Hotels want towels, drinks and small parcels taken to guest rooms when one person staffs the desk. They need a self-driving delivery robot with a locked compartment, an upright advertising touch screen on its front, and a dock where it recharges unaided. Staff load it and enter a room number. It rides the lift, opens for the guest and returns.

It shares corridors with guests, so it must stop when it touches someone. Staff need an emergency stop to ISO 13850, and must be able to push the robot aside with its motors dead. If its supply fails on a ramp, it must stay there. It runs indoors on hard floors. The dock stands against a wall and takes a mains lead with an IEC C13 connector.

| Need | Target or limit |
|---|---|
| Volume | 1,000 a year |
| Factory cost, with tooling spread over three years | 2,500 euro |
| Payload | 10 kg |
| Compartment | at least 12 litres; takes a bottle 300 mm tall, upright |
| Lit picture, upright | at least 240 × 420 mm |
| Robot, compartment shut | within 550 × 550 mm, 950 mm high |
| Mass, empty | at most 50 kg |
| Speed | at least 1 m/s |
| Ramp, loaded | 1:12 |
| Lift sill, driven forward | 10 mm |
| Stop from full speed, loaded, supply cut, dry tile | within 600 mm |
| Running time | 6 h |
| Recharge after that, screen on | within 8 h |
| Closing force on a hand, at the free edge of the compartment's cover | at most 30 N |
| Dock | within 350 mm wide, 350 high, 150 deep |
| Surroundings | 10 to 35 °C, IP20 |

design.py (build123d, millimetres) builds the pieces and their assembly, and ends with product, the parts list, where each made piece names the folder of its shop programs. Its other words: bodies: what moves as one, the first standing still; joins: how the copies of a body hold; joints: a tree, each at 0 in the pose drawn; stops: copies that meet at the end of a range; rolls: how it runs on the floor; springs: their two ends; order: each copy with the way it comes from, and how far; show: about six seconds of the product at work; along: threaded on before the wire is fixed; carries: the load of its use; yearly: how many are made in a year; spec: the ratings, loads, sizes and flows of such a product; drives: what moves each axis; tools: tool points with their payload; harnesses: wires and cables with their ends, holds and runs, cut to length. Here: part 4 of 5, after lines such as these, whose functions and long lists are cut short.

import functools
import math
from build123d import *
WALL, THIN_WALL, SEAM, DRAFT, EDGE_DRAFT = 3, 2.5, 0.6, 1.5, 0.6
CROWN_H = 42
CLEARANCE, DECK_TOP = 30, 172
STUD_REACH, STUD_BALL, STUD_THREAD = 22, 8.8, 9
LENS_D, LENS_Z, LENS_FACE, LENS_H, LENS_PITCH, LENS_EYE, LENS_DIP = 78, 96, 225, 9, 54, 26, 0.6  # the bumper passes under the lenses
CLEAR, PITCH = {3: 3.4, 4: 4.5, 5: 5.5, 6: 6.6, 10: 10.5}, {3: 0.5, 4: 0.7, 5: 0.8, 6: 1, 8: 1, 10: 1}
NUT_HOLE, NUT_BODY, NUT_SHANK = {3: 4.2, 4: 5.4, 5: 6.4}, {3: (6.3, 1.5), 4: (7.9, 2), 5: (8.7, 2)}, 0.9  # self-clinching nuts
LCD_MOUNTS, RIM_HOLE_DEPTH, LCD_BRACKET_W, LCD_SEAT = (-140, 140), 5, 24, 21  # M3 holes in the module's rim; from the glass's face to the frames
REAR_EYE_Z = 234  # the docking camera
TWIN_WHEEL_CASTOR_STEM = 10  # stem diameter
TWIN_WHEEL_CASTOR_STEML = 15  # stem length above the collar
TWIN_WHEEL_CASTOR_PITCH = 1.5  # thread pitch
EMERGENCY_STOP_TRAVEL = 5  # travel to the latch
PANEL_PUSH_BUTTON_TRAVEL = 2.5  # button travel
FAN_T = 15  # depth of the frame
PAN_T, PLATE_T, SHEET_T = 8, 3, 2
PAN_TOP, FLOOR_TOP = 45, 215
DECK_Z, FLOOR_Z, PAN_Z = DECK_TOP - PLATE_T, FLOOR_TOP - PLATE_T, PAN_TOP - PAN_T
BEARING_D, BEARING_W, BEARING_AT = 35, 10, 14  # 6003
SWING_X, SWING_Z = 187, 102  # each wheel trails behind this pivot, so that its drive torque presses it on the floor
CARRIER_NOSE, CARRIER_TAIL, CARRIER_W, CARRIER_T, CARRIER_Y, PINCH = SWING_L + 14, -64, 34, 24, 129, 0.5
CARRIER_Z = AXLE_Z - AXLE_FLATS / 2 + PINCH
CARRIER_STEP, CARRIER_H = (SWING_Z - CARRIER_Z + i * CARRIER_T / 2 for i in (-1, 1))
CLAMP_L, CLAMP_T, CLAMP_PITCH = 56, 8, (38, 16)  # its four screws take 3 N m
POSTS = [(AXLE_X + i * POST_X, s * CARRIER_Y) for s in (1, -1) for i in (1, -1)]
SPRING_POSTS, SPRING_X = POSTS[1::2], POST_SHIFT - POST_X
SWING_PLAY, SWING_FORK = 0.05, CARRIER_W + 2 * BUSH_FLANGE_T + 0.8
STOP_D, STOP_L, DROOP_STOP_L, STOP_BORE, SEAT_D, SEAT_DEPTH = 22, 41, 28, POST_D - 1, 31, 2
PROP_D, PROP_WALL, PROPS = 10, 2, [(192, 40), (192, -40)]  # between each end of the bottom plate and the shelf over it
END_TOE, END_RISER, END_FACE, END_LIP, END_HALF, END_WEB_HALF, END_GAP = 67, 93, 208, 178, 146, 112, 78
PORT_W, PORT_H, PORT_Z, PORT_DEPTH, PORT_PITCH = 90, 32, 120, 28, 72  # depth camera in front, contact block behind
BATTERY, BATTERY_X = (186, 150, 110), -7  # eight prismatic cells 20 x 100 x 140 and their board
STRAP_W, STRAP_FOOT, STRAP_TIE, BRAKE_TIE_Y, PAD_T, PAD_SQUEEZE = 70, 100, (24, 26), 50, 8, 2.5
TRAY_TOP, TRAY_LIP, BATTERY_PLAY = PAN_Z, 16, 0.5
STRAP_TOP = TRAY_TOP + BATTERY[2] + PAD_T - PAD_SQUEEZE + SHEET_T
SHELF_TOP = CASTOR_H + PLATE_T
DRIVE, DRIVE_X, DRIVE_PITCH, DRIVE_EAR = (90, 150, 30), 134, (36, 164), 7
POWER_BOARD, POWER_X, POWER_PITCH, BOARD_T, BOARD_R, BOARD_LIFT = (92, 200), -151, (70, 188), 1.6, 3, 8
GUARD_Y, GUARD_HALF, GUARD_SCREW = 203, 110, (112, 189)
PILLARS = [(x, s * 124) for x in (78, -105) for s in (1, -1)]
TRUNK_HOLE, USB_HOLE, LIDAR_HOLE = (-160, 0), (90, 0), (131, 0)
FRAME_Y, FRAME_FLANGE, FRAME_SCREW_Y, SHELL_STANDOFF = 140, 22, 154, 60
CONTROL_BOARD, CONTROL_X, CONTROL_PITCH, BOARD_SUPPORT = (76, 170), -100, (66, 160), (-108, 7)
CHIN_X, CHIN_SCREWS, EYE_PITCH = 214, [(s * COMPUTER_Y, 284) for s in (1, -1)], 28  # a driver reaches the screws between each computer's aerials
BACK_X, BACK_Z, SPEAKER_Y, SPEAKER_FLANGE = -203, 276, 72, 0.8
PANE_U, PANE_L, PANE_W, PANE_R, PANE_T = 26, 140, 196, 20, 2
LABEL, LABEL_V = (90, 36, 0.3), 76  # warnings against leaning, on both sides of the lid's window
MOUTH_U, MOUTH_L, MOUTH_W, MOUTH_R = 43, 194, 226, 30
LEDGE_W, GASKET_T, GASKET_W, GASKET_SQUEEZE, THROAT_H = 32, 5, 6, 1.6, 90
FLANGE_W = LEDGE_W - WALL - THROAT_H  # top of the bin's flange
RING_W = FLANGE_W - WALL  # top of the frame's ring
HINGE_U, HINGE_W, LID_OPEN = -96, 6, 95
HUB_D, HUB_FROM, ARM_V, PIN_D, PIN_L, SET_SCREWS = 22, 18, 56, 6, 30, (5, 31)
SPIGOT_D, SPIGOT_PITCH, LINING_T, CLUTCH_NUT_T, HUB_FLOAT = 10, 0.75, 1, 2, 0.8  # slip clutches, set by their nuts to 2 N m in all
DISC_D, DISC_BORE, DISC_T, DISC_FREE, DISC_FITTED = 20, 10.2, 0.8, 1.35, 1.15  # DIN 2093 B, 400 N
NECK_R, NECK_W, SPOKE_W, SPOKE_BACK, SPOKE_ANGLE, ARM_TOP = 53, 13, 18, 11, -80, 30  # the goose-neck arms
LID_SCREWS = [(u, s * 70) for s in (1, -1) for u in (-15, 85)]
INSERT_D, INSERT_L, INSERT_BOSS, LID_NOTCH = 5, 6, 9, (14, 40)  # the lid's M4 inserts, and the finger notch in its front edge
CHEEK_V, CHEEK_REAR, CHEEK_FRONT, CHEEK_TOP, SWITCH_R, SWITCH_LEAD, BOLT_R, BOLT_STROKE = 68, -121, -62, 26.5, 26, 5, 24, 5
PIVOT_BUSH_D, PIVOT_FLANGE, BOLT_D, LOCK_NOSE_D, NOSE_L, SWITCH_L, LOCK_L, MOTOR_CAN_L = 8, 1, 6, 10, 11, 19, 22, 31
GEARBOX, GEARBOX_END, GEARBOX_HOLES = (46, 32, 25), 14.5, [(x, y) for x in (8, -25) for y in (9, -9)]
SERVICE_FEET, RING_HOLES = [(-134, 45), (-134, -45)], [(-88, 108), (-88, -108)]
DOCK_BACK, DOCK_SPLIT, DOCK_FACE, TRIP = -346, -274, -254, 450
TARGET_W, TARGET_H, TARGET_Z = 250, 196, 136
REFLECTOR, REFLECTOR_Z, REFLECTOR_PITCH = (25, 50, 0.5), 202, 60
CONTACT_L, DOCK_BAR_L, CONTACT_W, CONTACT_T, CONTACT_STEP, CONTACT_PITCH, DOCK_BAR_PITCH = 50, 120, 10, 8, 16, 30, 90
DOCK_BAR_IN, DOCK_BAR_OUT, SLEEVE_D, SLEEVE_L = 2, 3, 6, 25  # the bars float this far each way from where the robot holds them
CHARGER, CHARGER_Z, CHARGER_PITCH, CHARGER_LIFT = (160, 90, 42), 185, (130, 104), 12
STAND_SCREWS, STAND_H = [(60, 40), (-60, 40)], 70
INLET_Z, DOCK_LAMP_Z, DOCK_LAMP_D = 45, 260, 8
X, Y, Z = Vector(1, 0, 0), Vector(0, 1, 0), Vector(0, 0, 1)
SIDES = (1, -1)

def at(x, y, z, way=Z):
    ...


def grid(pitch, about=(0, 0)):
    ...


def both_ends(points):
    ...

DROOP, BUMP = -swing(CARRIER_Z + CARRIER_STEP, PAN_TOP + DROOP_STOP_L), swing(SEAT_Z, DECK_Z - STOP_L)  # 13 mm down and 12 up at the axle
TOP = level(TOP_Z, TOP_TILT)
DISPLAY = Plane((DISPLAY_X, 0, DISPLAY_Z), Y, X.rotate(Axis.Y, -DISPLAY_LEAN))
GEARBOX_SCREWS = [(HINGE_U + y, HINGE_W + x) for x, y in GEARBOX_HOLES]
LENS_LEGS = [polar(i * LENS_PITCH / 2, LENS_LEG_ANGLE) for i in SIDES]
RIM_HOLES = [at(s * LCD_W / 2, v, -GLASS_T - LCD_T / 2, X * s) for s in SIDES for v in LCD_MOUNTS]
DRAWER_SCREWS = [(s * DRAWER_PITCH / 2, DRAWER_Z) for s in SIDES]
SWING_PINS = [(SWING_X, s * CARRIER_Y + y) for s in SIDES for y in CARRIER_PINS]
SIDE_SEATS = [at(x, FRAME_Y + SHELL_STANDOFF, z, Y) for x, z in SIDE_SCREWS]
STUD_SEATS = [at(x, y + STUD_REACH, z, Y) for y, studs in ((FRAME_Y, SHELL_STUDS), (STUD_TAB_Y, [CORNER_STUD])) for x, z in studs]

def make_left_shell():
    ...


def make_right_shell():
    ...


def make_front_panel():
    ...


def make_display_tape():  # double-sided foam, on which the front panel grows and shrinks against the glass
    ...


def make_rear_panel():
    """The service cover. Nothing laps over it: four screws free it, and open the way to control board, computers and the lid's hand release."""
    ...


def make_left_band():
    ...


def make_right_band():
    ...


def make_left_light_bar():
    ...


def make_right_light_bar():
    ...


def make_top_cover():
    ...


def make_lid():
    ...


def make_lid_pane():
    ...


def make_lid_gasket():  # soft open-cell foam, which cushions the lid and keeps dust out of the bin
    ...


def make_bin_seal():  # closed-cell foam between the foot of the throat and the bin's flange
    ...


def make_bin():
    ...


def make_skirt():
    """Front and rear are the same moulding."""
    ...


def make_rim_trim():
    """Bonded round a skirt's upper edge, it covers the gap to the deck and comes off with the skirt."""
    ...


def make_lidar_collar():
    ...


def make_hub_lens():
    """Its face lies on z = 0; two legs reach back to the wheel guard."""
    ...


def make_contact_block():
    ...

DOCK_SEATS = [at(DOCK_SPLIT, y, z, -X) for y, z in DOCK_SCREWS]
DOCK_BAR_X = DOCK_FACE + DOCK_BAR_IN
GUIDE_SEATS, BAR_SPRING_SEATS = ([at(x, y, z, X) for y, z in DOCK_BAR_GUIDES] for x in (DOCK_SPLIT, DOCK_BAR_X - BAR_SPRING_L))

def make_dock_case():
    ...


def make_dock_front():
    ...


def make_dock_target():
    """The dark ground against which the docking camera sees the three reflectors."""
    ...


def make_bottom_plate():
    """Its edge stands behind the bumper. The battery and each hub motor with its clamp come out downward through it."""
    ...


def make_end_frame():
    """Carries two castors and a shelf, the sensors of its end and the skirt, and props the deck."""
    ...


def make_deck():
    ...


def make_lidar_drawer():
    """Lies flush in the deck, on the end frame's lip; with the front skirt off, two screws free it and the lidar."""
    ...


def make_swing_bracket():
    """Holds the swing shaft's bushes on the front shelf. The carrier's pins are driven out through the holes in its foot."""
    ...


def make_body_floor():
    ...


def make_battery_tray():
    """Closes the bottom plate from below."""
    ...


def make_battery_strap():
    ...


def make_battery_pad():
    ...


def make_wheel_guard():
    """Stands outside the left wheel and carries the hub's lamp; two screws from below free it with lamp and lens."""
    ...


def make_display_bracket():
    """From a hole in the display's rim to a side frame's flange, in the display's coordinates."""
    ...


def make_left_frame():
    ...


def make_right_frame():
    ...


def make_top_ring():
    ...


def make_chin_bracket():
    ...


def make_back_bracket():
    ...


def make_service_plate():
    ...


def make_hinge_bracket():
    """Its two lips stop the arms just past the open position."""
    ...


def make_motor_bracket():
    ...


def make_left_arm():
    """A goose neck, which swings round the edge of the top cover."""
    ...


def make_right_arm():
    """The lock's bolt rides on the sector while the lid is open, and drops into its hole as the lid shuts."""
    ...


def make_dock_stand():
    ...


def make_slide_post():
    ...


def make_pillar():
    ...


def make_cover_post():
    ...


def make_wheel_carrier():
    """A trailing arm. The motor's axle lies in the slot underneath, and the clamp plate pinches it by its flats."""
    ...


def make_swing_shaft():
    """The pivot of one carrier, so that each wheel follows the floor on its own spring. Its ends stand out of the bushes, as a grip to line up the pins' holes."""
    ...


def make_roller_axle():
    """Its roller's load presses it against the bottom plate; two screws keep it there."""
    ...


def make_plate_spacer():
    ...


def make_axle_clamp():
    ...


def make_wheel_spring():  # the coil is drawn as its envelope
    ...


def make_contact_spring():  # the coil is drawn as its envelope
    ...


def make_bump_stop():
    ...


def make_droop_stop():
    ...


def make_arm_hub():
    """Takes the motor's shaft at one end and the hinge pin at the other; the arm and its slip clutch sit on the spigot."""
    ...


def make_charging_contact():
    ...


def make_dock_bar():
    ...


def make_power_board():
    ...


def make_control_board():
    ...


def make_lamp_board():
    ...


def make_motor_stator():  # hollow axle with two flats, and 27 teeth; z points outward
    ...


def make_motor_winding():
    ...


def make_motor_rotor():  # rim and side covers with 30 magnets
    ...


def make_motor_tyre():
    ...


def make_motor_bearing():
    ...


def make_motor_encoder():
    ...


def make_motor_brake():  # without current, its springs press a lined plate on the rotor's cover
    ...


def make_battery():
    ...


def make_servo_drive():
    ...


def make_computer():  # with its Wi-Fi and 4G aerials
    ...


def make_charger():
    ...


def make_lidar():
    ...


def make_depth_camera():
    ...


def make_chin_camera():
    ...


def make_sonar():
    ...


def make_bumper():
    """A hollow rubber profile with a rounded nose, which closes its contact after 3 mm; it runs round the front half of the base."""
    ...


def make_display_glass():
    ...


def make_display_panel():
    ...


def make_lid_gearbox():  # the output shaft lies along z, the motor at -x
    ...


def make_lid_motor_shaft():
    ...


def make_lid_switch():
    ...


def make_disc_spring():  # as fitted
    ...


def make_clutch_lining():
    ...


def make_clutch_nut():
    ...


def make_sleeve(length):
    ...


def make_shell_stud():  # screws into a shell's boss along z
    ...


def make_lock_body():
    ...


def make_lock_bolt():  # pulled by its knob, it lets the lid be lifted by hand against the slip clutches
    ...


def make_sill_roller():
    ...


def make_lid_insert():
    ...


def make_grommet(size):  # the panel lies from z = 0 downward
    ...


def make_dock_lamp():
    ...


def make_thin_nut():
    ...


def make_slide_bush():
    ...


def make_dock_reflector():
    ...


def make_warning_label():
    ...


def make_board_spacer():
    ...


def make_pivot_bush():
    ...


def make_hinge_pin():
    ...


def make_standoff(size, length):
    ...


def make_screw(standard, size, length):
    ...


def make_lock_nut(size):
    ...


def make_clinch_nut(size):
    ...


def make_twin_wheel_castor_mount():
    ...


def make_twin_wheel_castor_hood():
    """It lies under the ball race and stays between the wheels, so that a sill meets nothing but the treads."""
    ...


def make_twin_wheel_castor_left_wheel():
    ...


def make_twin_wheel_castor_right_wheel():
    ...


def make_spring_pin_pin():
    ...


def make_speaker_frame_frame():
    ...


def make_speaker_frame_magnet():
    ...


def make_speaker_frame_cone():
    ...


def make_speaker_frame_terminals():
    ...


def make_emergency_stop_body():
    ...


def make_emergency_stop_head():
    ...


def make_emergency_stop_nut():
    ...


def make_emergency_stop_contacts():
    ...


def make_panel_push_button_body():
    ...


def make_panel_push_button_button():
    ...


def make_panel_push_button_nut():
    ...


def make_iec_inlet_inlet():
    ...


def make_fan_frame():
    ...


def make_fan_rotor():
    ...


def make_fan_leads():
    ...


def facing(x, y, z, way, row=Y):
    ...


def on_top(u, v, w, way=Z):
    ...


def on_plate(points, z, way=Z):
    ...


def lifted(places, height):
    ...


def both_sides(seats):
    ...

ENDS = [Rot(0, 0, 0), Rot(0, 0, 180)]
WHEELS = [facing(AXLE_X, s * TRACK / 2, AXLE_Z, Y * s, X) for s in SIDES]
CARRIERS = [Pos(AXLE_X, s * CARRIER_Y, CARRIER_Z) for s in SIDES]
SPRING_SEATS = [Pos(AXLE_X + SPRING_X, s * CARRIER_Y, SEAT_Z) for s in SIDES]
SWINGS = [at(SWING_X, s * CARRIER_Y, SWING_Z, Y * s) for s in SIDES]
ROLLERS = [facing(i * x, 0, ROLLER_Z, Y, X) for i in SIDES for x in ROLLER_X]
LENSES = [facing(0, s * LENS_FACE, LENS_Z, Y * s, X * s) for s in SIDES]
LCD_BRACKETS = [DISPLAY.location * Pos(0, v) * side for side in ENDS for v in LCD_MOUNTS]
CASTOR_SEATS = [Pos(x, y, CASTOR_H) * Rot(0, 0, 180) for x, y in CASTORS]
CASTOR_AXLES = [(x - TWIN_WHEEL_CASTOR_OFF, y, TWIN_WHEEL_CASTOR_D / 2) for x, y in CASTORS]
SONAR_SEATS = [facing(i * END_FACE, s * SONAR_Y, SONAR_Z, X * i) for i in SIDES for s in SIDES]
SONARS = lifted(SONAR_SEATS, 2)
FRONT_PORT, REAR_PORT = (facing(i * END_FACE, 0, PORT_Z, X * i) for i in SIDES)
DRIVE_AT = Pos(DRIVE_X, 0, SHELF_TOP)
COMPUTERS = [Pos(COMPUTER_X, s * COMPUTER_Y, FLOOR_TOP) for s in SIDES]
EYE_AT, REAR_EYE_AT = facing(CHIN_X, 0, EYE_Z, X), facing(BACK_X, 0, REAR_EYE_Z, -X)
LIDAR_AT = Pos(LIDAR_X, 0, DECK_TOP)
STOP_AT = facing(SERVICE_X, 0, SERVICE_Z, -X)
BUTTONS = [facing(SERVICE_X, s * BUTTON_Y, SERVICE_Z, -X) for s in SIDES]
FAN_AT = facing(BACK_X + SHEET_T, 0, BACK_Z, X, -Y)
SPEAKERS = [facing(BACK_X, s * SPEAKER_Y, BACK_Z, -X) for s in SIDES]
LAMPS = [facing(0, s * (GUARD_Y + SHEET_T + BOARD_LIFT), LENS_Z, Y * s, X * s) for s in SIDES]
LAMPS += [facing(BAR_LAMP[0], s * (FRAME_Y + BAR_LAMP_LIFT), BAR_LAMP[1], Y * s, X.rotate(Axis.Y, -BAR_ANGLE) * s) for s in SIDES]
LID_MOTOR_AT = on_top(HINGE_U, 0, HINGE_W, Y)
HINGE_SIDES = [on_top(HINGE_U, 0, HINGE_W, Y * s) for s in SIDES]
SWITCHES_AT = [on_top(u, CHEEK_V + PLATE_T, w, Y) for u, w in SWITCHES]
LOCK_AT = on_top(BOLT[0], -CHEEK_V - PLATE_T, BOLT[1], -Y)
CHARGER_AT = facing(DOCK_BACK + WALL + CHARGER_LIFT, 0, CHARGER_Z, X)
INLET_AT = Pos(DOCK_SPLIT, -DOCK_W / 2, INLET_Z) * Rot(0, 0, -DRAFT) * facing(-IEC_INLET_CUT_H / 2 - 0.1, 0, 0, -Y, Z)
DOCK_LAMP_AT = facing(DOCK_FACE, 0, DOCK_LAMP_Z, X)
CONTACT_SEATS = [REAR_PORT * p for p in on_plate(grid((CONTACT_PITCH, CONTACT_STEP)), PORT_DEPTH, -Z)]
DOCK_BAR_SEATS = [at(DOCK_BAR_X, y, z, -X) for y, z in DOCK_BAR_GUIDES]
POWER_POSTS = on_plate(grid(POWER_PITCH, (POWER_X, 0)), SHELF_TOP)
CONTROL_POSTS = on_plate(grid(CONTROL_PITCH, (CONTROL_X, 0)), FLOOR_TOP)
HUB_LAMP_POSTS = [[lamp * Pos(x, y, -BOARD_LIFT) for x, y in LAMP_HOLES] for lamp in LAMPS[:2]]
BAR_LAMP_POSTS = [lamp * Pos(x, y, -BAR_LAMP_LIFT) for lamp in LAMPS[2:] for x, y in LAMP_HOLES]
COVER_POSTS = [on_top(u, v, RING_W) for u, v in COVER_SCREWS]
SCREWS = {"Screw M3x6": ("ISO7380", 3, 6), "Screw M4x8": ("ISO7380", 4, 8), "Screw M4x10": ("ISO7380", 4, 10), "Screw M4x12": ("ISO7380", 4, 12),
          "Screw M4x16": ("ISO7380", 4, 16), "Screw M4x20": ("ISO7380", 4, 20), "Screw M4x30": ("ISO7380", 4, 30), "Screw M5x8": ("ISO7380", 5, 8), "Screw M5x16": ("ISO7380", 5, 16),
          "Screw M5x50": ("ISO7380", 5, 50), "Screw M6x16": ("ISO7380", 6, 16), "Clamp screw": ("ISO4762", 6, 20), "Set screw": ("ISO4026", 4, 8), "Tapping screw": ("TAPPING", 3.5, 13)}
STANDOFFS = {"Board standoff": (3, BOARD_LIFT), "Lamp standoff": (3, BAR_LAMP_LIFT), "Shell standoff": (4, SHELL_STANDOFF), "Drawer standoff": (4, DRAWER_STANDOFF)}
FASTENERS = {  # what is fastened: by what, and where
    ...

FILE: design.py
    "docking camera": ("Screw M3x6", [at(BACK_X + SHEET_T, s * EYE_PITCH / 2, REAR_EYE_Z, X) for s in SIDES]),
    "gearbox": ("Screw M3x6", [on_top(u, GEARBOX[2] / 2 + SHEET_T, w, Y) for u, w in GEARBOX_SCREWS]),
    **{job: ("Set screw", [on_top(HINGE_U, s * (HUB_FROM + z), HINGE_W + PIN_D / 2 - flat + SCREWS["Set screw"][2]) for s in SIDES])
       for job, z, flat in zip(("hubs", "hinge pins"), SET_SCREWS, (0.5, 0))},
    **{f"lens {k}": ("Tapping screw", [lens * p for p in on_plate(LENS_LEGS, GUARD_Y - LENS_FACE, -Z)]) for k, lens in enumerate(LENSES, 1)},
    "contact block": ("Tapping screw", [at(PLATE_T - END_FACE, s * PORT_PITCH / 2, PORT_Z, X) for s in SIDES]),
    "front panel": ("Tapping screw", [at(CHIN_X - SHEET_T, y, z, -X) for y, z in CHIN_SCREWS]),
    "charger": ("Tapping screw", [CHARGER_AT * p for p in on_plate(grid(CHARGER_PITCH), SHEET_T)]),
    "stand": ("Tapping screw", [at(DOCK_BACK - SHEET_T, y, z, -X) for y, z in STAND_SCREWS]),
    "dock": ("Tapping screw", lifted(DOCK_SEATS, WALL)),
    "drawer posts": ("Drawer standoff", [at(END_FACE, y, z, X) for y, z in DRAWER_SCREWS]),
    "control posts": ("Board standoff", CONTROL_POSTS),
    **{f"hub lamp posts {k}": ("Board standoff", posts) for k, posts in enumerate(HUB_LAMP_POSTS, 1)},
    "bar lamp posts": ("Lamp standoff", BAR_LAMP_POSTS),
    "shell posts": ("Shell standoff", lifted(both_sides(SIDE_SEATS), -SHELL_STANDOFF)),
}

END_FRAMES, SIDE_FRAMES, LID_ARMS = ["End frame-1", "End frame-2"], ["Left frame-1", "Right frame-1"], ["Left lid arm-1", "Right lid arm-1"]
CLINCHED = {  # where sheet is thinner than its screw: from the screw's seat to its clinch nut, and the pieces that share these nuts
    "end feet": (PAN_T + PLATE_T, END_FRAMES),
    "end tops": (2 * PLATE_T, END_FRAMES),
    "props": (SHELF_TOP - PAN_Z, END_FRAMES),
    "skirts": (WALL + PLATE_T, END_FRAMES),
    "drawer posts": (PLATE_T, END_FRAMES[:1]),
    "swing brackets": (2 * PLATE_T, ["Swing bracket-1", "Swing bracket-2"]),
    "guards": (PAN_T + SHEET_T, ["Wheel guard-1", "Wheel guard-2"]),
    "strap": (PAN_T + SHEET_T, ["Battery strap-1"]),
    "tray": (PAN_T + 2 * SHEET_T, ["Battery strap-1"]),
    **{f"hub lamp posts {k}": (SHEET_T, [f"Wheel guard-{k}"]) for k in (1, 2)},
    "belt": (THIN_WALL + PLATE_T, ["Deck-1"]),
    **dict.fromkeys(("frame feet", "chin bracket", "back bracket"), (SHEET_T + PLATE_T, ["Body floor-1"])),
    **dict.fromkeys(("shell posts", "bar lamp posts"), (SHEET_T, SIDE_FRAMES)),
    "ring": (SHEET_T + PLATE_T, ["Top ring-1"]),
    "bin": (WALL + PLATE_T, ["Top ring-1"]),
    "hinge": (2 * PLATE_T, ["Top ring-1"]),
    "motor bracket": (SHEET_T + 2 * PLATE_T, ["Top ring-1"]),
    "display": (2 * SHEET_T, [f"Display bracket-{k}" for k in (1, 2, 3, 4)]),
    "service plate": (PLATE_T + SHEET_T, ["Service plate-1"]),
    "rear panel": (WALL + SHEET_T, ["Back bracket-1", "Service plate-1"]),
    "fan": (FAN_T + SHEET_T, ["Back bracket-1"]),
    "speakers": (SPEAKER_FLANGE + SHEET_T, ["Back bracket-1"]),
}
CLINCH_NUTS = {size: [(plates[k * len(plates) // len(FASTENERS[job][1])], seat * Pos(0, 0, -grip) * Rot(180, 0, 0))
                      for job, (grip, plates) in CLINCHED.items() if {**SCREWS, **STANDOFFS}[FASTENERS[job][0]][-2] == size for k, seat in enumerate(FASTENERS[job][1])] for size in NUT_HOLE}


def clinch_nuts(size):
    return copies(make_clinch_nut(size), [place for _, place in CLINCH_NUTS[size]])


def fasteners(kind):
    piece = make_screw(*SCREWS[kind]) if kind in SCREWS else make_standoff(*STANDOFFS[kind])
    return copies(piece, [place for name, places in FASTENERS.values() if name == kind for place in places])


def copies(piece, places):
    return [place * piece for place in places]


if __name__ == "__main__":
    assembly = Compound(children=[
        Pos(0, 0, PAN_Z) * make_bottom_plate(),  # Bottom plate-1
        *copies(make_end_frame(), ENDS),  # End frame
        Pos(0, 0, DECK_Z) * make_deck(),  # Deck-1
        *copies(make_slide_post(), on_plate(POSTS, PAN_TOP)),  # Slide post
        *copies(make_bump_stop(), on_plate(SPRING_POSTS, DECK_Z - STOP_L)),  # Bump stop
        *copies(make_droop_stop(), on_plate(SPRING_POSTS, PAN_TOP)),  # Droop stop
        *copies(make_plate_spacer(), on_plate(both_ends(PROPS), PAN_TOP)),  # Plate spacer
        *copies(make_roller_axle(), ROLLERS),  # Roller axle
        *copies(make_sill_roller(), ROLLERS),  # Sill roller
        *copies(make_wheel_spring(), SPRING_SEATS),  # Wheel spring
        *copies(make_wheel_carrier(), CARRIERS),  # Wheel carrier
        *copies(make_slide_bush(), [at(SWING_X, s * CARRIER_Y + i * SWING_FORK / 2, SWING_Z, Y * -i) for s in SIDES for i in SIDES]),  # Slide bush
        *copies(make_swing_shaft(), [facing(SWING_X, s * CARRIER_Y, SWING_Z, Y, X) for s in SIDES]),  # Swing shaft
        *copies(make_swing_bracket(), [Pos(SWING_X, s * CARRIER_Y, SHELF_TOP) for s in SIDES]),  # Swing bracket
        *copies(make_spring_pin_pin(), [facing(x, y, CARRIER_Z + CARRIER_H, Z) for x, y in SWING_PINS]),  # Carrier pin
        *copies(make_axle_clamp(), lifted(CARRIERS, -PINCH - CLAMP_T)),  # Axle clamp
        *copies(make_motor_stator(), WHEELS),  # Hub motor stator
        *copies(make_motor_winding(), WHEELS),  # Hub motor winding
        *copies(make_motor_encoder(), lifted(WHEELS, -6)),  # Hub motor encoder
        *copies(make_motor_brake(), WHEELS),  # Hub motor brake
        *copies(make_motor_bearing(), [wheel * Pos(0, 0, s * BEARING_AT) for wheel in WHEELS for s in SIDES]),  # Hub motor bearing
        *copies(make_motor_rotor(), WHEELS),  # Hub motor rotor
        *copies(make_motor_tyre(), WHEELS),  # Hub motor tyre
        *copies(make_twin_wheel_castor_mount(), CASTOR_SEATS),  # Castor stem
        *copies(make_twin_wheel_castor_hood(), CASTOR_SEATS),  # Castor hood
        *copies(make_twin_wheel_castor_left_wheel(), CASTOR_SEATS),  # Castor first wheel
        *copies(make_twin_wheel_castor_right_wheel(), CASTOR_SEATS),  # Castor second wheel
        *copies(make_lock_nut(TWIN_WHEEL_CASTOR_STEM), lifted(CASTOR_SEATS, PLATE_T)),  # Castor nut
        Location() * make_battery_tray(),  # Battery tray-1
        Pos(BATTERY_X, 0, TRAY_TOP) * make_battery(),  # Battery-1
        Pos(BATTERY_X, 0, STRAP_TOP - SHEET_T - PAD_T) * make_battery_pad(),  # Battery pad-1
        Location() * make_battery_strap(),  # Battery strap-1
        DRIVE_AT * make_servo_drive(),  # Servo drive-1
        Pos(POWER_X, 0, SHELF_TOP + BOARD_LIFT) * make_power_board(),  # Power board-1
        *copies(make_board_spacer(), POWER_POSTS),  # Board spacer
        *copies(make_wheel_guard(), ENDS),  # Wheel guard
        *copies(make_lamp_board(), LAMPS),  # Lamp board
        *copies(make_hub_lens(), LENSES),  # Hub lens
        *copies(make_grommet("small"), SONAR_SEATS + on_plate([LIDAR_HOLE], FLOOR_TOP) + [on_top(u, v, RING_W) for u, v in RING_HOLES]),  # Small grommet
        *copies(make_grommet("large"), [Pos(x, y, z) for z in (DECK_TOP, FLOOR_TOP) for x, y in (TRUNK_HOLE, USB_HOLE)]),  # Large grommet
        *copies(make_sonar(), SONARS),  # Sonar
        FRONT_PORT * make_depth_camera(),  # Depth camera-1
        REAR_PORT * make_contact_block(),  # Contact block-1
        *copies(make_charging_contact(), [REAR_PORT * Pos(0, s * CONTACT_STEP / 2, PORT_DEPTH) for s in SIDES]),  # Charging contact
        *copies(make_sleeve(WALL), CONTACT_SEATS),  # Contact sleeve
        *copies(make_skirt(), ENDS),  # Skirt
        Location() * make_bumper(),  # Bumper-1
        *copies(make_rim_trim(), ENDS),  # Rim trim
        Location() * make_lidar_collar(),  # Lidar collar-1
        *copies(make_pillar(), on_plate(PILLARS, DECK_TOP)),  # Pillar
        Location() * make_lidar_drawer(),  # Lidar drawer-1
        LIDAR_AT * make_lidar(),  # Lidar-1
        Pos(0, 0, FLOOR_Z) * make_body_floor(),  # Body floor-1
        Location() * make_left_frame(),  # Left frame-1
        Location() * make_right_frame(),  # Right frame-1
        *copies(make_grommet("stud"), lifted(both_sides(STUD_SEATS), -STUD_REACH)),  # Stud grommet
        on_top(0, 0, RING_W - PLATE_T) * make_top_ring(),  # Top ring-1
        *copies(make_computer(), COMPUTERS),  # Computer
        Pos(CONTROL_X, 0, FLOOR_TOP + BOARD_LIFT) * make_control_board(),  # Control board-1
        Pos(*BOARD_SUPPORT, FLOOR_TOP) * make_standoff(3, BOARD_LIFT),  # Board support-1
        Location() * make_chin_bracket(),  # Chin bracket-1
        EYE_AT * make_chin_camera(),  # Chin camera-1
        Location() * make_back_bracket(),  # Back bracket-1
        REAR_EYE_AT * make_chin_camera(),  # Docking camera-1
        *copies(make_speaker_frame_frame(), SPEAKERS),  # Speaker frame
        *copies(make_speaker_frame_magnet(), SPEAKERS),  # Speaker magnet
        *copies(make_speaker_frame_cone(), SPEAKERS),  # Speaker cone
        *copies(make_speaker_frame_terminals(), SPEAKERS),  # Speaker terminals
        FAN_AT * make_fan_frame(),  # Fan frame-1
        FAN_AT * make_fan_rotor(),  # Fan rotor-1
        FAN_AT * make_fan_leads(),  # Fan leads-1
        DISPLAY.location * make_display_panel(),  # Display panel-1
        DISPLAY.location * make_display_glass(),  # Display glass-1
        DISPLAY.location * make_display_tape(),  # Display tape-1
        *copies(make_display_bracket(), LCD_BRACKETS),  # Display bracket
        Location() * make_service_plate(),  # Service plate-1
        STOP_AT * make_emergency_stop_body(),  # Stop button body-1
        STOP_AT * make_emergency_stop_head(),  # Stop button head-1
        STOP_AT * make_emergency_stop_nut(),  # Stop button nut-1
        STOP_AT * make_emergency_stop_contacts(),  # Stop button contacts-1
        BUTTONS[0] * make_panel_push_button_body(),  # Push button-1
        BUTTONS[1] * make_panel_push_button_body(),  # Release button-1
        BUTTONS[0] * make_panel_push_button_button(),  # Push button cap-1
        BUTTONS[1] * make_panel_push_button_button(),  # Release button cap-1
        BUTTONS[0] * make_panel_push_button_nut(),  # Push button nut-1
        BUTTONS[1] * make_panel_push_button_nut(),  # Release button nut-1
        Location() * make_bin(),  # Bin-1
        on_top(MOUTH_U, 0, FLANGE_W) * make_bin_seal(),  # Bin seal-1
        *copies(make_cover_post(), COVER_POSTS),  # Cover post
        TOP.location * make_hinge_bracket(),  # Hinge bracket-1
        TOP.location * make_motor_bracket(),  # Motor bracket-1
        LID_MOTOR_AT * make_lid_gearbox(),  # Lid motor-1
        LID_MOTOR_AT * make_lid_motor_shaft(),  # Lid motor shaft-1
        *copies(make_arm_hub(), lifted(HINGE_SIDES, HUB_FROM)),  # Arm hub
        TOP.location * make_left_arm(),  # Left lid arm-1
        TOP.location * make_right_arm(),  # Right lid arm-1
        *copies(make_clutch_lining(), lifted(HINGE_SIDES, ARM_V - LINING_T)),  # Clutch lining
        *copies(make_disc_spring(), lifted(HINGE_SIDES, ARM_V + PLATE_T)),  # Disc spring
        *copies(make_clutch_nut(), [side for k in (0, 1) for side in lifted(HINGE_SIDES, ARM_V + PLATE_T + DISC_FITTED + k * CLUTCH_NUT_T)]),  # Clutch nut
        *copies(make_hinge_pin(), lifted(HINGE_SIDES, CHEEK_V + 2 * PLATE_T - PIN_L)),  # Hinge pin
        *copies(make_pivot_bush(), [on_top(HINGE_U, s * CHEEK_V, HINGE_W, Y * -s) for s in SIDES]),  # Pivot bush
        *copies(make_lid_switch(), SWITCHES_AT),  # Lid switch
        LOCK_AT * make_lock_body(),  # Lock solenoid-1
        LOCK_AT * make_lock_bolt(),  # Lock bolt-1
        TOP.location * make_top_cover(),  # Top cover-1
        on_top(MOUTH_U, 0, LEDGE_W) * make_lid_gasket(),  # Lid gasket-1
        TOP.location * make_lid(),  # Lid-1
        *copies(make_lid_insert(), [on_top(u, v, ARM_TOP, -Z) for u, v in LID_SCREWS]),  # Lid insert
        on_top(PANE_U, 0, CROWN_H - PANE_T) * make_lid_pane(),  # Lid pane-1
        *copies(make_warning_label(), [on_top(PANE_U, s * LABEL_V, CROWN_H) for s in SIDES]),  # Warning label
        Location() * make_front_panel(),  # Front panel-1
        Location() * make_rear_panel(),  # Rear panel-1
        Location() * make_left_shell(),  # Left shell-1
        Location() * make_right_shell(),  # Right shell-1
        *copies(make_shell_stud(), both_sides(STUD_SEATS)),  # Shell stud
        Location() * make_left_band(),  # Left band-1
        Location() * make_right_band(),  # Right band-1
        Location() * make_left_light_bar(),  # Left light bar-1
        Location() * make_right_light_bar(),  # Right light bar-1
        Location() * make_dock_stand(),  # Dock stand-1
        Location() * make_dock_case(),  # Dock case-1

        Location() * make_dock_front(),  # Dock front-1
        facing(DOCK_FACE, 0, TARGET_Z, X) * make_dock_target(),  # Dock target-1
        *copies(make_dock_reflector(), [facing(DOCK_FACE + PANE_T, k * REFLECTOR_PITCH, REFLECTOR_Z, X) for k in (-1, 0, 1)]),  # Dock reflector
        *copies(make_contact_spring(), BAR_SPRING_SEATS),  # Contact spring
        *copies(make_sleeve(SLEEVE_L), DOCK_BAR_SEATS),  # Guide sleeve
        *copies(make_dock_bar(), [facing(DOCK_BAR_X, 0, PORT_Z - s * CONTACT_STEP / 2, X) for s in SIDES]),  # Dock bar
        CHARGER_AT * make_charger(),  # Charger-1
        INLET_AT * make_iec_inlet_inlet(),  # Mains inlet-1
        DOCK_LAMP_AT * make_dock_lamp(),  # Dock lamp-1
        *copies(make_thin_nut(), [*SWITCHES_AT, at(DOCK_FACE - WALL, 0, DOCK_LAMP_Z, -X)]),  # Thin nut
        *fasteners("Board standoff"),  # Board standoff
        *fasteners("Lamp standoff"),  # Lamp standoff
        *fasteners("Shell standoff"),  # Shell standoff
        *fasteners("Drawer standoff"),  # Drawer standoff
        *clinch_nuts(3),  # Clinch nut M3
        *clinch_nuts(4),  # Clinch nut M4
        *clinch_nuts(5),  # Clinch nut M5
        *fasteners("Screw M3x6"),  # Screw M3x6
        *fasteners("Screw M4x8"),  # Screw M4x8
        *fasteners("Screw M4x10"),  # Screw M4x10
        *fasteners("Screw M4x12"),  # Screw M4x12
        *fasteners("Screw M4x16"),  # Screw M4x16
        *fasteners("Screw M4x20"),  # Screw M4x20
        *fasteners("Screw M4x30"),  # Screw M4x30
        *fasteners("Screw M5x8"),  # Screw M5x8
        *fasteners("Screw M5x16"),  # Screw M5x16
        *fasteners("Screw M5x50"),  # Screw M5x50
        *fasteners("Screw M6x16"),  # Screw M6x16
        *fasteners("Clamp screw"),  # Clamp screw
        *fasteners("Set screw"),  # Set screw
        *fasteners("Tapping screw"),  # Tapping screw
    ])


# ---------------------------------------------------------------- the product
def named(piece, *numbers):
    return [f"{piece}-{k}" for k in numbers]


def fastener_names(*jobs):
    found = []
    for job in jobs:
        kind, places = FASTENERS[job]
        before = sum(len(FASTENERS[other][1]) for other in list(FASTENERS)[:list(FASTENERS).index(job)] if FASTENERS[other][0] == kind)
        found += named(kind, *range(before + 1, before + len(places) + 1))
    return found


def point(place, local=(0, 0, 0)):
    return [round(v, 3) for v in (place * Pos(*local)).position]


def way(place, local=Z):
    return [round(v, 6) for v in (place * Pos(*local)).position - place.position]


def put(names, come_from=Z, travel=200):
    return {"put": [names] if isinstance(names, str) else names, "from": list(come_from), "travel": travel}


def driven(placed, travel):
    """A step for each way that these copies go in, each along its own z."""
    ways = {}
    for name, place in placed:
        ways.setdefault(tuple(way(place)), []).append(name)
    return [put(names, come_from, travel) for come_from, names in ways.items()]


def fasten(*jobs, travel=30):
    return [step for job in jobs for step in driven(zip(fastener_names(job), FASTENERS[job][1]), travel)]


def nuts_of(*plates):
    return driven([(f"Clinch nut M{size}-{k}", place) for size, nuts in CLINCH_NUTS.items() for k, (plate, place) in enumerate(nuts, 1) if plate in plates], 12)


def bench(name, first, *steps):
    """A group that is built aside, starting with a piece and its clinch nuts."""
    return {"group": name, "steps": [{"put": [first]}, *nuts_of(first), *steps]}


def made(material, finish, *names, **more):
    return {name: {"folder": name.lower().replace(" ", "_"), "material": material, "finish": finish, **more} for name in names}


def bought(title, material, finish, grams, *threads, **more):
    return {"bought": title, "material": material, "finish": finish, "grams": grams, **({"threads": list(threads)} if threads else {}), **more}


def thread(male, size, start, end, place=(0, 0), pitch=None):
    return {"male": male, "d": size, "pitch": pitch or PITCH[size], "from": [*place, start], "to": [*place, end]}


def push_button(name, title):
    return {name: bought(title, "stainless steel 304", "stainless steel", 13.7, thread(True, 16, 0, -15, pitch=1)),
            f"{name} cap": bought(title, "stainless steel 304", "stainless steel", 2.3),
            f"{name} nut": bought(title, "nickel brass", "nickel", 2.4, thread(False, 16, -2, -5, pitch=1))}


def hub_motor(k):
    return [f"Hub motor {part}-{k}" for part in ("stator", "winding", "encoder", "brake", "rotor", "tyre")] + named("Hub motor bearing", 2 * k - 1, 2 * k)


def castor_wheels(k):
    return [f"Castor {twin} wheel-{k}" for twin in TWINS]


WHITE, BLACK, ZINC = "#f1f0ec plastic", "#141416 plastic", "zinc steel"
HUB_MOTOR = "brushless servo hub motor 6.5 inch, direct drive, 24 V 200 W, 7 N m, 4096-count encoder, spring-applied brake 4 N m (24 V 0.4 A to lift, holds at 12 V), IP65"
CASTOR = "open twin-wheel apparatus castor 65, polyurethane treads, ball bearings in swivel and wheels, M10 x 15, 50 kg"
LID_MOTOR = "worm gear motor 12 V 6 rpm, 1.5 N m, 46 x 32, two 6 mm shafts"
LOCK = "solenoid bolt 12 V 0.4 A, spring return, stroke 5, M10 x 1 nose, with a release knob"
STOP = "emergency stop button 22 mm, 30 mm head, twist release, 2 NC"
BUTTON, HELD_BUTTON = (f"panel push button 16 mm, {action}, flush, 3 A" for action in ("latching", "momentary"))
SPEAKER = "full-range loudspeaker 66 x 66 x 33, 4 ohm, 5 W"
FAN = "axial fan 60 x 60 x 15, 12 V, 28 m3/h"
TOUCH_DISPLAY = "LCD module 21.5 inch, 495.6 x 292.2 x 10.6, M3 side holes, 1920 x 1080, with HDMI driver and bonded 3 mm touch glass, 12 V 18 W"
HANDS, CORNERS = {1: "left", 2: "right"}, {1: "front left", 2: "front right", 3: "rear left", 4: "rear right"}
TWINS, BUTTON_JOBS, POLES = ("first", "second"), {1: "power", 2: "release"}, {1: "minus", 2: "plus"}
BUTTON_NAMES, ROLLER_NAMES = {1: "Push button", 2: "Release button"}, {1: "front inner", 2: "front outer", 3: "rear inner", 4: "rear outer"}
NORMAL = way(TOP.location)

PIECES = {
    **made("ABS", WHITE, "Left shell", "Right shell", "Front panel", "Rear panel", "Top cover", "Lid"),
    **made("ABS V0", WHITE, "Dock case", "Dock front"),
    **made("ABS", "#c9cacc plastic", "Bin"),
    **made("ABS", BLACK, "Left band", "Right band", "Lidar collar", "Dock target"),
    **made("PC-ABS", "#1c171a plastic", "Skirt"),
    **made("PC-ABS V0", BLACK, "Contact block"),
    **made("ABS", "#b0654c paint", "Rim trim"),
    **made("PC", "#ffffff plastic", "Left light bar", "Right light bar"),
    **made("PC", "#4f7be8 plastic", "Hub lens"),
    **made("acrylic", "#3c3a3c plastic", "Lid pane"),
    **made("foam", "black foam", "Lid gasket", "Bin seal", "Battery pad", "Display tape"),
    **made("rubber NBR", "black rubber", "Bump stop", "Droop stop"),
    **made("structural steel S355", ZINC, "Bottom plate", "End frame", "Battery tray", "Axle clamp", "Left frame", "Right frame", "Top ring", "Hinge bracket", "Left lid arm", "Right lid arm"),
    **made("steel DC01", ZINC, "Battery strap", "Wheel guard", "Chin bracket", "Back bracket", "Motor bracket", "Swing bracket", "Display bracket"),
    **made("steel DC01", "dark grey paint", "Service plate"),
    **made("steel DC01", "black paint", "Lidar drawer"),
    **made("steel DC01", "white paint", "Dock stand"),
    **made("aluminium 5052-H32", "black anodised", "Deck", "Body floor"),
    **made("aluminium 6061-T6", "aluminium", "Wheel carrier", "Pillar", "Cover post", "Arm hub", "Plate spacer"),
    **made("stainless steel 303", "stainless steel", "Slide post", "Roller axle"),
    **made("alloy steel 42CrMo4", "blackened steel", "Swing shaft"),  # quenched and tempered as sold, about 30 HRC
    **made("spring steel", "blackened steel", "Wheel spring"),
    **made("stainless steel 304", "stainless steel", "Contact spring"),
    **made("brass C360", "nickel", "Charging contact", "Dock bar"),
    **made("FR4", "green", "Power board", "Control board", "Lamp board"),
    "Hub motor stator": bought(HUB_MOTOR, "steel", "steel", 850),
    "Hub motor winding": bought(HUB_MOTOR, "copper", "copper", 370),
    "Hub motor encoder": bought(HUB_MOTOR, "FR4", "green plastic", 15),
    "Hub motor brake": bought(HUB_MOTOR, "steel", "steel", 160),
    "Hub motor bearing": bought(HUB_MOTOR, "steel", "steel", 39),
    "Hub motor rotor": bought(HUB_MOTOR, "aluminium", "dark grey paint", 1150),
    "Hub motor tyre": bought(HUB_MOTOR, "rubber", "black rubber", 480),
    "Castor stem": bought(CASTOR, ZINC, ZINC, 58, thread(True, TWIN_WHEEL_CASTOR_STEM, 0, TWIN_WHEEL_CASTOR_STEML, pitch=TWIN_WHEEL_CASTOR_PITCH)),
    "Castor hood": bought(CASTOR, "pa6", BLACK, 38),
    **{f"Castor {twin} wheel": bought(CASTOR, "polyurethane", "dark grey plastic", 46) for twin in TWINS},
    "Castor nut": {"bought": "ISO7040 M10"},
    "Carrier pin": bought("slotted spring pin ISO 8752 4 x 24, heavy duty, 11.24 kN", "spring steel", "blackened steel", 1.4),
    "Sill roller": bought("apparatus wheel 50 x 18, polyurethane tread on a nylon centre, bore 8, hub 22, 60 kg", "polyurethane", "dark grey plastic", 36),
    "Lid insert": {"bought": f"INSERT M4x{INSERT_L}"},
    "Thin nut": {"bought": "ISO4035 M8x1"},
    **{f"Clinch nut M{size}": {"bought": f"CLINCH M{size}"} for size in NUT_HOLE},
    "Clutch lining": bought("hard fibre washer 10.5 x 20 x 1", "phenolic laminate", "brown plastic", 0.3),
    "Disc spring": bought(f"disc spring DIN 2093 B, 20 x 10.2 x 0.8, 748 N, free height {DISC_FREE}", "spring steel 51CrV4", "blackened steel", 1.46),
    "Clutch nut": bought("thin panel nut M10x0.75, hexagon 12, 2 thick, brass", "brass", "nickel", 0.88, thread(False, SPIGOT_D, 0, CLUTCH_NUT_T, pitch=SPIGOT_PITCH)),
    "Contact sleeve": bought("brass spacer sleeve 6 x 4.3 x 3", "brass", "brass", 0.4),
    "Guide sleeve": bought("brass spacer sleeve 6 x 4.3 x 25", "brass", "brass", 2.9),
    "Shell stud": bought(f"screw-in ball stud for panels, ball {STUD_BALL}, height 20, 3.5 mm tapping shank", "pa6", BLACK, 3.5, thread(True, 3.5, 0, STUD_THREAD, pitch=-1.5)),
    "Stud grommet": bought("push-in rubber grommet with a tapered lip, for a 12 mm hole, 12 x 8, 2 mm panel", "rubber", "black rubber", 0.8, flexible=True),
    "Hinge pin": {"bought": f"ISO2338 {PIN_D}x{PIN_L}"},
    "Slide bush": bought("flanged plain bush 12 x 14 x 5, flange 20, plastic", "filled pa6 with solid lubricant", "dark grey plastic", 0.5),
    "Pivot bush": bought("flanged plain bush 6 x 8 x 4, flange 12, plastic", "filled pa6 with solid lubricant", "dark grey plastic", 0.22),
    "Battery": bought("LiFePO4 battery pack 25.6 V 27 Ah with protection board (BMS), thermistor, and a charge counter on CAN", "ABS", "#2b5ea8 plastic", 5700),
    "Servo drive": bought("two-channel servo drive for hub motors, 24 V, 2 x 15 A (30 A peak), CAN", "aluminium", "dark grey paint", 430,
                          *[thread(False, 4, 0, DRIVE_EAR, p) for p in grid(DRIVE_PITCH)]),
    "Computer": bought("six-core ARM computer in a finned case, 4 GB, Wi-Fi and 4G, CAN, 12 V 10 W", "aluminium", "aluminium", 320),
    "Lidar": bought("2D time-of-flight lidar, 25 m, class 1, 5 V 2 W", "PC", BLACK, 185),
    "Depth camera": bought("stereo depth camera 90 x 32 x 28, USB-C, 5 V 2 W", "aluminium", BLACK, 100, *[thread(False, 4, 0, 8, (s * PORT_PITCH / 2, 0)) for s in SIDES]),
    **{name: bought("time-of-flight depth camera module with microphone, USB-C, 5 V 1 W", "ABS", "#3a3a3c plastic", 25, *[thread(False, 3, 0, 6, (s * EYE_PITCH / 2, 0)) for s in SIDES])
       for name in ("Chin camera", "Docking camera")},
    "Dock reflector": bought("self-adhesive retro-reflective strip 25 x 50", "acrylic", "#c9cacc plastic", 0.7),
    "Warning label": bought("self-adhesive printed label 90 x 36, polycarbonate film, picture and words: do not lean on the robot", "PC", "yellow plastic", 1.2),
    "Sonar": bought("ultrasonic range sensor 18 mm, RS485, 5 V", "ABS", BLACK, 14),
    "Bumper": bought("self-adhesive safety contact edge, hollow profile 22 x 25, 8.2 k end resistor, closes after 3 mm", "rubber EPDM", "black rubber", 250),
    "Display panel": bought(TOUCH_DISPLAY, "steel", "dark grey paint", 2200,
                            *[{"male": False, "d": 3, "pitch": PITCH[3], "from": point(hole), "to": point(hole, (0, 0, -RIM_HOLE_DEPTH))} for hole in RIM_HOLES]),
    "Display glass": bought(TOUCH_DISPLAY, "glass", "#5c9bff plastic", 1090),
    "Speaker frame": bought(SPEAKER, ZINC, ZINC, 88),
    "Speaker magnet": bought(SPEAKER, "hard ferrite", "black ferrite", 47),
    "Speaker cone": bought(SPEAKER, "paper", "black paper", 2.2, flexible=True),
    "Speaker terminals": bought(SPEAKER, "tinned brass on fibre board", "tin", 0.5),
    "Fan frame": bought(FAN, "pbt", BLACK, 24.4),
    "Fan rotor": bought(FAN, "pbt", "dark grey plastic", 16.8),
    "Fan leads": bought(FAN, "copper wire in pvc", "red and black plastic", 0.17),
    "Lid motor": bought(LID_MOTOR, "zinc alloy", "zinc alloy", 147, *[thread(False, 3, GEARBOX[2] / 2, GEARBOX[2] / 2 - 5, p) for p in GEARBOX_HOLES]),
    "Lid motor shaft": bought(LID_MOTOR, "steel", "steel", 11),
    "Lid switch": bought("inductive proximity switch M8 x 1 x 30, 2 mm, NPN open collector, 12 V", "nickel brass", "nickel", 12, thread(True, 8, SWITCH_L - 4, -NOSE_L)),
    "Lock solenoid": bought(LOCK, "steel", ZINC, 32, thread(True, LOCK_NOSE_D, 0, -NOSE_L)),
    "Lock bolt": bought(LOCK, "steel", "steel", 5.5),
    "Stop button body": bought(STOP, "pa6", "yellow plastic", 14, thread(True, 22, -0.5, -13, pitch=1.5)),
    "Stop button head": bought(STOP, "pa6", "red plastic", 9),
    "Stop button nut": bought(STOP, "pa6", "grey plastic", 4, thread(False, 22, -2, -8, pitch=1.5)),
    "Stop button contacts": bought(STOP, "pa6", "grey plastic", 28),
    **push_button("Push button", BUTTON),
    **push_button("Release button", HELD_BUTTON),
    "Charger": bought("enclosed battery charger 100-240 V AC to 29.2 V 6 A, live only while it senses the robot's 11 k resistor, with a separate 12 V status output", "aluminium", "aluminium", 850),
    "Mains inlet": bought("IEC appliance inlet C14, 10 A, with fuse, snap-in, 3 mm panel", "pa6", "grey plastic", 17),
    "Dock lamp": bought("LED panel lamp M8 x 1, green, 12-36 V 10 mA, with leads", "nickel brass", "green plastic", 5, thread(True, DOCK_LAMP_D, 0, -12)),
    "Board spacer": bought(f"female-female hexagon standoff M3 x {BOARD_LIFT}, brass", "brass", "brass", 1.3, thread(False, 3, 0, BOARD_LIFT)),
    "Board support": bought("hexagon standoff M3 x 8, male-female, nylon", "pa6", "white plastic", 0.3, thread(True, 3, 0, -6)),
    "Small grommet": bought("push-in rubber grommet with a tapered lip, for a 20 mm hole, 20 x 15, 3 mm panel", "rubber", "black rubber", 2.2, flexible=True),
    "Large grommet": bought("push-in rubber grommet with a tapered lip, for a 30 mm hole, 30 x 24, 3 mm panel", "rubber", "black rubber", 4, flexible=True),
    **{name: bought(f"male-female hexagon standoff M{size} x {length} + {2 * size}, brass", "brass", "brass", round(length * size * 0.08, 1), thread(True, size, 0, -2 * size), thread(False, size, length, length - 2 * size))
       for name, (size, length) in STANDOFFS.items()},
    **{name: {"bought": f"{standard} {'' if standard == 'TAPPING' else 'M'}{size}x{length}", "finish": "blackened steel"} for name, (standard, size, length) in SCREWS.items()},
}

DOCK = ["Dock stand-1", "Dock case-1", "Dock front-1", "Dock target-1", *named("Dock reflector", 1, 2, 3), *named("Contact spring", 1, 2, 3, 4), "Charger-1", "Mains inlet-1", "Dock lamp-1", "Thin nut-3",
        *fastener_names("stand", "charger", "dock")]
BODIES = {
    "chassis": ["Bottom plate-1"],
    **{f"{hand} carrier": [f"Wheel carrier-{k}", f"Axle clamp-{k}", *hub_motor(k)[:4], *named("Carrier pin", 2 * k - 1, 2 * k), f"Swing shaft-{k}",
                           *fastener_names(f"axle {k}")] for k, hand in HANDS.items()},
    **{f"{place} roller": [f"Sill roller-{k}"] for k, place in ROLLER_NAMES.items()},
    **{f"{hand} wheel": hub_motor(k)[4:] for k, hand in HANDS.items()},
    **{f"{corner} castor": [f"Castor hood-{k}"] for k, corner in CORNERS.items()},
    **{f"{corner} {twin} wheel": [f"Castor {twin} wheel-{k}"] for k, corner in CORNERS.items() for twin in TWINS},
    "lid": ["Lid-1", "Lid pane-1", *named("Warning label", 1, 2), *LID_ARMS, *named("Lid insert", 1, 2, 3, 4), "Lid motor shaft-1", *named("Clutch nut", 1, 2, 3, 4), *fastener_names("lid", "hubs", "hinge pins"),
            *[f"{piece}-{k}" for piece in ("Arm hub", "Hinge pin", "Clutch lining", "Disc spring") for k in HANDS]],
    "dock": DOCK,
    **{f"{pole} bar": [f"Dock bar-{k}", *named("Guide sleeve", 2 * k - 1, 2 * k), *fastener_names("dock bars")[2 * k - 2:2 * k]] for k, pole in POLES.items()},
    "lock bolt": ["Lock bolt-1"],
    "fan rotor": ["Fan rotor-1"],
    "stop head": ["Stop button head-1"],
    **{f"{job} button": [f"{BUTTON_NAMES[k]} cap-1"] for k, job in BUTTON_JOBS.items()},
}

JOINTS = [
    *[{"name": f"{hand} swing", "type": "hinge", "on": "chassis", "moves": f"{hand} carrier", "at": point(SWINGS[k - 1]), "axis": [0, 1, 0], "range": [-DROOP, BUMP],
       "holds_by": "load"} for k, hand in HANDS.items()],  # the floor holds each wheel up against its spring
    *[{"name": f"{hand} wheel", "type": "hinge", "on": f"{hand} carrier", "moves": f"{hand} wheel", "at": point(WHEELS[k - 1]), "axis": [0, 1, 0]} for k, hand in HANDS.items()],
    *[{"name": f"{corner} swivel", "type": "hinge", "on": "chassis", "moves": f"{corner} castor", "at": point(CASTOR_SEATS[k - 1]), "axis": [0, 0, 1]} for k, corner in CORNERS.items()],
    *[{"name": f"{corner} {twin} wheel", "type": "hinge", "on": f"{corner} castor", "moves": f"{corner} {twin} wheel", "at": CASTOR_AXLES[k - 1], "axis": [0, 1, 0]}
      for k, corner in CORNERS.items() for twin in TWINS],
    *[{"name": f"{place} roller", "type": "hinge", "on": "chassis", "moves": f"{place} roller", "at": point(ROLLERS[k - 1]), "axis": [0, 1, 0]} for k, place in ROLLER_NAMES.items()],
    {"name": "lock", "type": "slide", "on": "chassis", "moves": "lock bolt", "at": point(LOCK_AT), "axis": [0, -1, 0], "range": [0, BOLT_STROKE]},
    {"name": "lid", "type": "hinge", "on": "chassis", "moves": "lid", "at": point(LID_MOTOR_AT), "axis": [0, -1, 0], "range": [0, LID_OPEN], "after": {"lock": BOLT_STROKE}},
    {"name": "undock", "type": "slide", "on": "chassis", "moves": "dock", "at": [DOCK_FACE, 0, PORT_Z], "axis": [-1, 0, 0], "range": [0, TRIP], "loose": True},
    *[{"name": f"{pole} bar", "type": "slide", "on": "dock", "moves": f"{pole} bar", "at": point(GUIDE_SEATS[2 * k - 1]), "axis": [-1, 0, 0], "range": [-DOCK_BAR_OUT, DOCK_BAR_IN]}
      for k, pole in POLES.items()],
    {"name": "fan", "type": "hinge", "on": "chassis", "moves": "fan rotor", "at": point(FAN_AT), "axis": [1, 0, 0]},
    {"name": "stop", "type": "slide", "on": "chassis", "moves": "stop head", "at": point(STOP_AT), "axis": [1, 0, 0], "range": [0, EMERGENCY_STOP_TRAVEL]},
    *[{"name": f"{job} button", "type": "slide", "on": "chassis", "moves": f"{job} button", "at": point(BUTTONS[k - 1]), "axis": [1, 0, 0], "range": [0, PANEL_PUSH_BUTTON_TRAVEL]}
      for k, job in BUTTON_JOBS.items()],
]

JOINS = [
    *[[f"Slide bush-{k}", f"Swing bracket-{(k + 1) // 2}", "press"] for k in range(1, 5)],
    *[[f"Carrier pin-{k}", f"{piece}-{(k + 1) // 2}", "press"] for k in range(1, 5) for piece in ("Wheel carrier", "Swing shaft")],
    *[[f"Lid insert-{k}", "Lid-1", "press"] for k in range(1, 5)],
    *[[f"{stop} stop-{k}", f"Slide post-{2 * k}", "press"] for k in HANDS for stop in ("Droop", "Bump")],
    *[[f"Small grommet-{k}", plate, "snap"] for k, plate in enumerate(["End frame-1"] * 2 + ["End frame-2"] * 2 + ["Body floor-1"] + ["Top ring-1"] * 2, 1)],
    *[[f"Large grommet-{k}", plate, "snap"] for k, plate in enumerate(["Deck-1"] * 2 + ["Body floor-1"] * 2, 1)],
    *[[f"Stud grommet-{k}", piece, "snap"] for k in range(1, 7) for piece in (SIDE_FRAMES[k > 3], f"Shell stud-{k}")],
    *[[f"Sonar-{k}", f"Small grommet-{k}", "snap"] for k in CORNERS],
    *[[f"Clinch nut M{size}-{k}", plate, "press"] for size, nuts in CLINCH_NUTS.items() for k, (plate, _) in enumerate(nuts, 1)],
    *[[f"Pivot bush-{k}", "Hinge bracket-1", "press"] for k in HANDS],
    ["Mains inlet-1", "Dock case-1", "snap"],
    *[[f"{piece}-1", f"{ground}-1", "glue"] for piece, ground in (  # tape; that of bands, pane and front panel is the stretch-release kind
        ("Battery pad", "Battery strap"), ("Bumper", "Skirt"), ("Lid gasket", "Top cover"), ("Bin seal", "Bin"), ("Lid pane", "Lid"), ("Dock target", "Dock front"),
        ("Display tape", "Display glass"), ("Front panel", "Display tape"),
        ("Left band", "Left shell"), ("Right band", "Right shell"), ("Left light bar", "Left shell"), ("Right light bar", "Right shell"))],
    *[[f"Rim trim-{k}", f"Skirt-{k}", "glue"] for k in (1, 2)],
    *[[f"Dock reflector-{k}", "Dock target-1", "glue"] for k in (1, 2, 3)],
    *[[f"Warning label-{k}", "Lid pane-1", "glue"] for k in (1, 2)],
]

ORDER = [
    {"put": ["Bottom plate-1"]},
    *[step for k in ROLLER_NAMES for step in (bench(f"roller {k}", f"Roller axle-{k}", put(f"Sill roller-{k}", Y, 50)), put(f"@roller {k}", -Z, 50))], *fasten("rollers"),
    put(named("Plate spacer", 1, 2, 3, 4)),
    *[bench(f"swing bracket {k}", f"Swing bracket-{k}", put(f"Slide bush-{2 * k - 1}", -Y, 15), put(f"Slide bush-{2 * k}", Y, 15)) for k in HANDS],
    bench("end 1", "End frame-1", put("@swing bracket 1", Z, 30), put("@swing bracket 2", Z, 30), *fasten("swing brackets", "drawer posts")), bench("end 2", "End frame-2"),
    put("@end 1"), put("@end 2"), *fasten("end feet"), *fasten("props", travel=90),
    put(named("Small grommet", 1, 2), X, 30), put(named("Small grommet", 3, 4), -X, 30), put(named("Sonar", 1, 2), X, 40), put(named("Sonar", 3, 4), -X, 40),
    put("Depth camera-1", X, 40), *fasten("depth camera"),
    bench("contacts", "Contact block-1", put(named("Contact sleeve", 1, 2, 3, 4), -X, 20), put(named("Charging contact", 1, 2), -X, 20), *fasten("contacts", travel=40)),
    put("@contacts", -X, 40), *fasten("contact block"),
    *[step for k, s in enumerate(SIDES, 1) for step in (
        bench(f"hub lamp {k}", f"Wheel guard-{k}", *fasten(f"hub lamp posts {k}"), put(f"Lamp board-{k}", Y * s, 30), *fasten(f"hub lamp {k}"), put(f"Hub lens-{k}", Y * s, 40), *fasten(f"lens {k}")),
        put(f"@hub lamp {k}"))],
    *fasten("guards"),
    {"put": ["Servo drive-1"], "path": [[0, 0, 3], [-30, 0, 0], [0, 0, 150]]}, *fasten("drive", travel=60),
    bench("power", "Power board-1", put(named("Board spacer", 1, 2, 3, 4), -Z, 20), *fasten("power board")),
    {"put": ["@power"], "path": [[0, 0, 3], [30, 0, 0], [0, 0, 150]]}, *fasten("power posts", travel=60),
    *[put([f"Castor stem-{k}", f"Castor hood-{k}", *castor_wheels(k)], -Z, 100) for k in CORNERS], put(named("Castor nut", *CORNERS)),
    put(named("Slide post", 1, 2, 3, 4)), *fasten("post feet"), put(named("Droop stop", 1, 2)),
    put(named("Wheel carrier", 1, 2)), put("Swing shaft-1", Y, 80), put("Swing shaft-2", -Y, 80), put(named("Carrier pin", 1, 2, 3, 4)),
    *[step for k in HANDS for step in (put(hub_motor(k), -Z), put(f"Axle clamp-{k}", -Z, 100), *fasten(f"axle {k}", travel=100))],
    put(named("Wheel spring", 1, 2)), put(named("Bump stop", 1, 2)),
    bench("strap", "Battery strap-1", put("Battery pad-1", -Z, 120)), put("@strap"), *fasten("strap"), put("Battery-1", -Z), put("Battery tray-1", -Z), *fasten("tray"),
    bench("deck", "Deck-1", put(named("Large grommet", 1, 2), Z, 20), put(named("Pillar", 1, 2, 3, 4), Z, 20), *fasten("pillar feet")),
    put("@deck"), *fasten("post tops", "end tops"),
    put("Lidar collar-1"), *fasten("belt"),
    bench("floor", "Body floor-1", put([*named("Large grommet", 3, 4), "Small grommet-5"], Z, 20)), put("@floor"), *fasten("pillar tops"),
    bench("lidar", "Lidar drawer-1", put("Lidar-1", Z, 30), *fasten("lidar", travel=50)), put("@lidar", X, 120), *fasten("drawer"),
    bench("chin", "Chin bracket-1", put("Chin camera-1", X, 40), *fasten("chin camera")), put("@chin"), *fasten("chin bracket"),
    put(named("Computer", 1, 2)), *fasten("computers", "control posts"), put("Board support-1"), put("Control board-1"), *fasten("control board"),
    *[step for k, s in enumerate(SIDES, 1) for step in (bench(f"side {k}", SIDE_FRAMES[k - 1], put(named("Stud grommet", 3 * k - 2, 3 * k - 1, 3 * k), Y * s, 60)), put(f"@side {k}"))], *fasten("frame feet"),
    bench("buttons", "Service plate-1", put(["Stop button body-1", "Stop button head-1"], -X, 40), put("Stop button nut-1", X, 50), put("Stop button contacts-1", X, 50),
          *[put([f"{name}-1", f"{name} cap-1"], -X, 80) for name in BUTTON_NAMES.values()], put([f"{name} nut-1" for name in BUTTON_NAMES.values()], X, 60)),
    bench("ring", "Top ring-1", put(named("Small grommet", 6, 7), NORMAL, 20), put(named("Cover post", 1, 2, 3, 4), NORMAL, 30), *fasten("cover posts")),
    put("@ring", NORMAL, 50), *fasten("ring"), put("@buttons", -TOP.z_dir, 60), *fasten("service plate"),
    *fasten("bar lamp posts"), put("Lamp board-3", Y, 80), put("Lamp board-4", -Y, 80), *fasten("bar lamps"),
    *[bench(f"display bracket {k}", f"Display bracket-{k}") for k in (1, 2, 3, 4)],
    {"group": "display", "steps": [{"put": ["Display panel-1", "Display glass-1"]}, *[put(f"@display bracket {k}", way(place, X), 40) for k, place in enumerate(LCD_BRACKETS, 1)], *fasten("display rim")]},
    put("@display", DISPLAY.z_dir, 100), *fasten("display"), put("Display tape-1", DISPLAY.z_dir, 30),
    put("Front panel-1", X, 100), *fasten("front panel", travel=480),  # straight through from the open rear
    bench("back", "Back bracket-1", put("Docking camera-1", -X, 40), *fasten("docking camera"), put(["Fan frame-1", "Fan rotor-1", "Fan leads-1"], X, 40), *fasten("fan"),
          *[put([f"Speaker {part}-{k}" for part in ("frame", "magnet", "cone", "terminals")], -X, 80) for k in HANDS], *fasten("speakers")),
    put("@back", -X, 100), *fasten("back bracket", travel=120),
    put("Bin-1", Z, 500), *fasten("bin"), put("Bin seal-1", NORMAL, 120),
    bench("cheeks", "Hinge bracket-1", put("Pivot bush-1", -Y, 30), put("Pivot bush-2", Y, 30)),
    {"group": "lid drive", "steps": [
        {"put": ["Lid motor-1", "Lid motor shaft-1"]}, put("Motor bracket-1", Y, 30), *fasten("gearbox"), put("Arm hub-1", Y, 30), put("Arm hub-2", -Y, 30), *fasten("hubs"),
        *[put(piece, Y * s, 30) for k, s in enumerate(SIDES, 1) for piece in (f"Clutch lining-{k}", LID_ARMS[k - 1], f"Disc spring-{k}", f"Clutch nut-{k}", f"Clutch nut-{k + 2}")],
        put("@cheeks", -TOP.x_dir, 80), put("Hinge pin-1", Y, 50), put("Hinge pin-2", -Y, 50), *fasten("hinge pins"),
        put(named("Lid switch", 1, 2), Y, 40), put(named("Thin nut", 1, 2), Y, 40), put(["Lock solenoid-1", "Lock bolt-1"], -Y, 40)]},
    put("@lid drive", NORMAL, 120), *fasten("motor bracket", "hinge", travel=110),
    *fasten("shell posts"),
    put("Top cover-1", NORMAL, 150), *fasten("top cover"), put("Lid gasket-1", NORMAL, 30),
    bench("lid", "Lid-1", put(named("Lid insert", 1, 2, 3, 4), -TOP.z_dir, 20)), put("@lid", NORMAL, 30),
    *[{"put": [screw], "path": [way(TOP.location, move) for move in ((0, 0, -30), (PANE_U - u, -v, 0), (0, 0, 80))]} for screw, (u, v) in zip(fastener_names("lid"), LID_SCREWS)],  # tightened with the lid open
    put("Lid pane-1", NORMAL, 20), put(named("Warning label", 1, 2), NORMAL, 20),
    bench("front skirt", "Skirt-1", put("Bumper-1", X), put("Rim trim-1", Z, 20)), bench("rear skirt", "Skirt-2", put("Rim trim-2", Z, 20)),
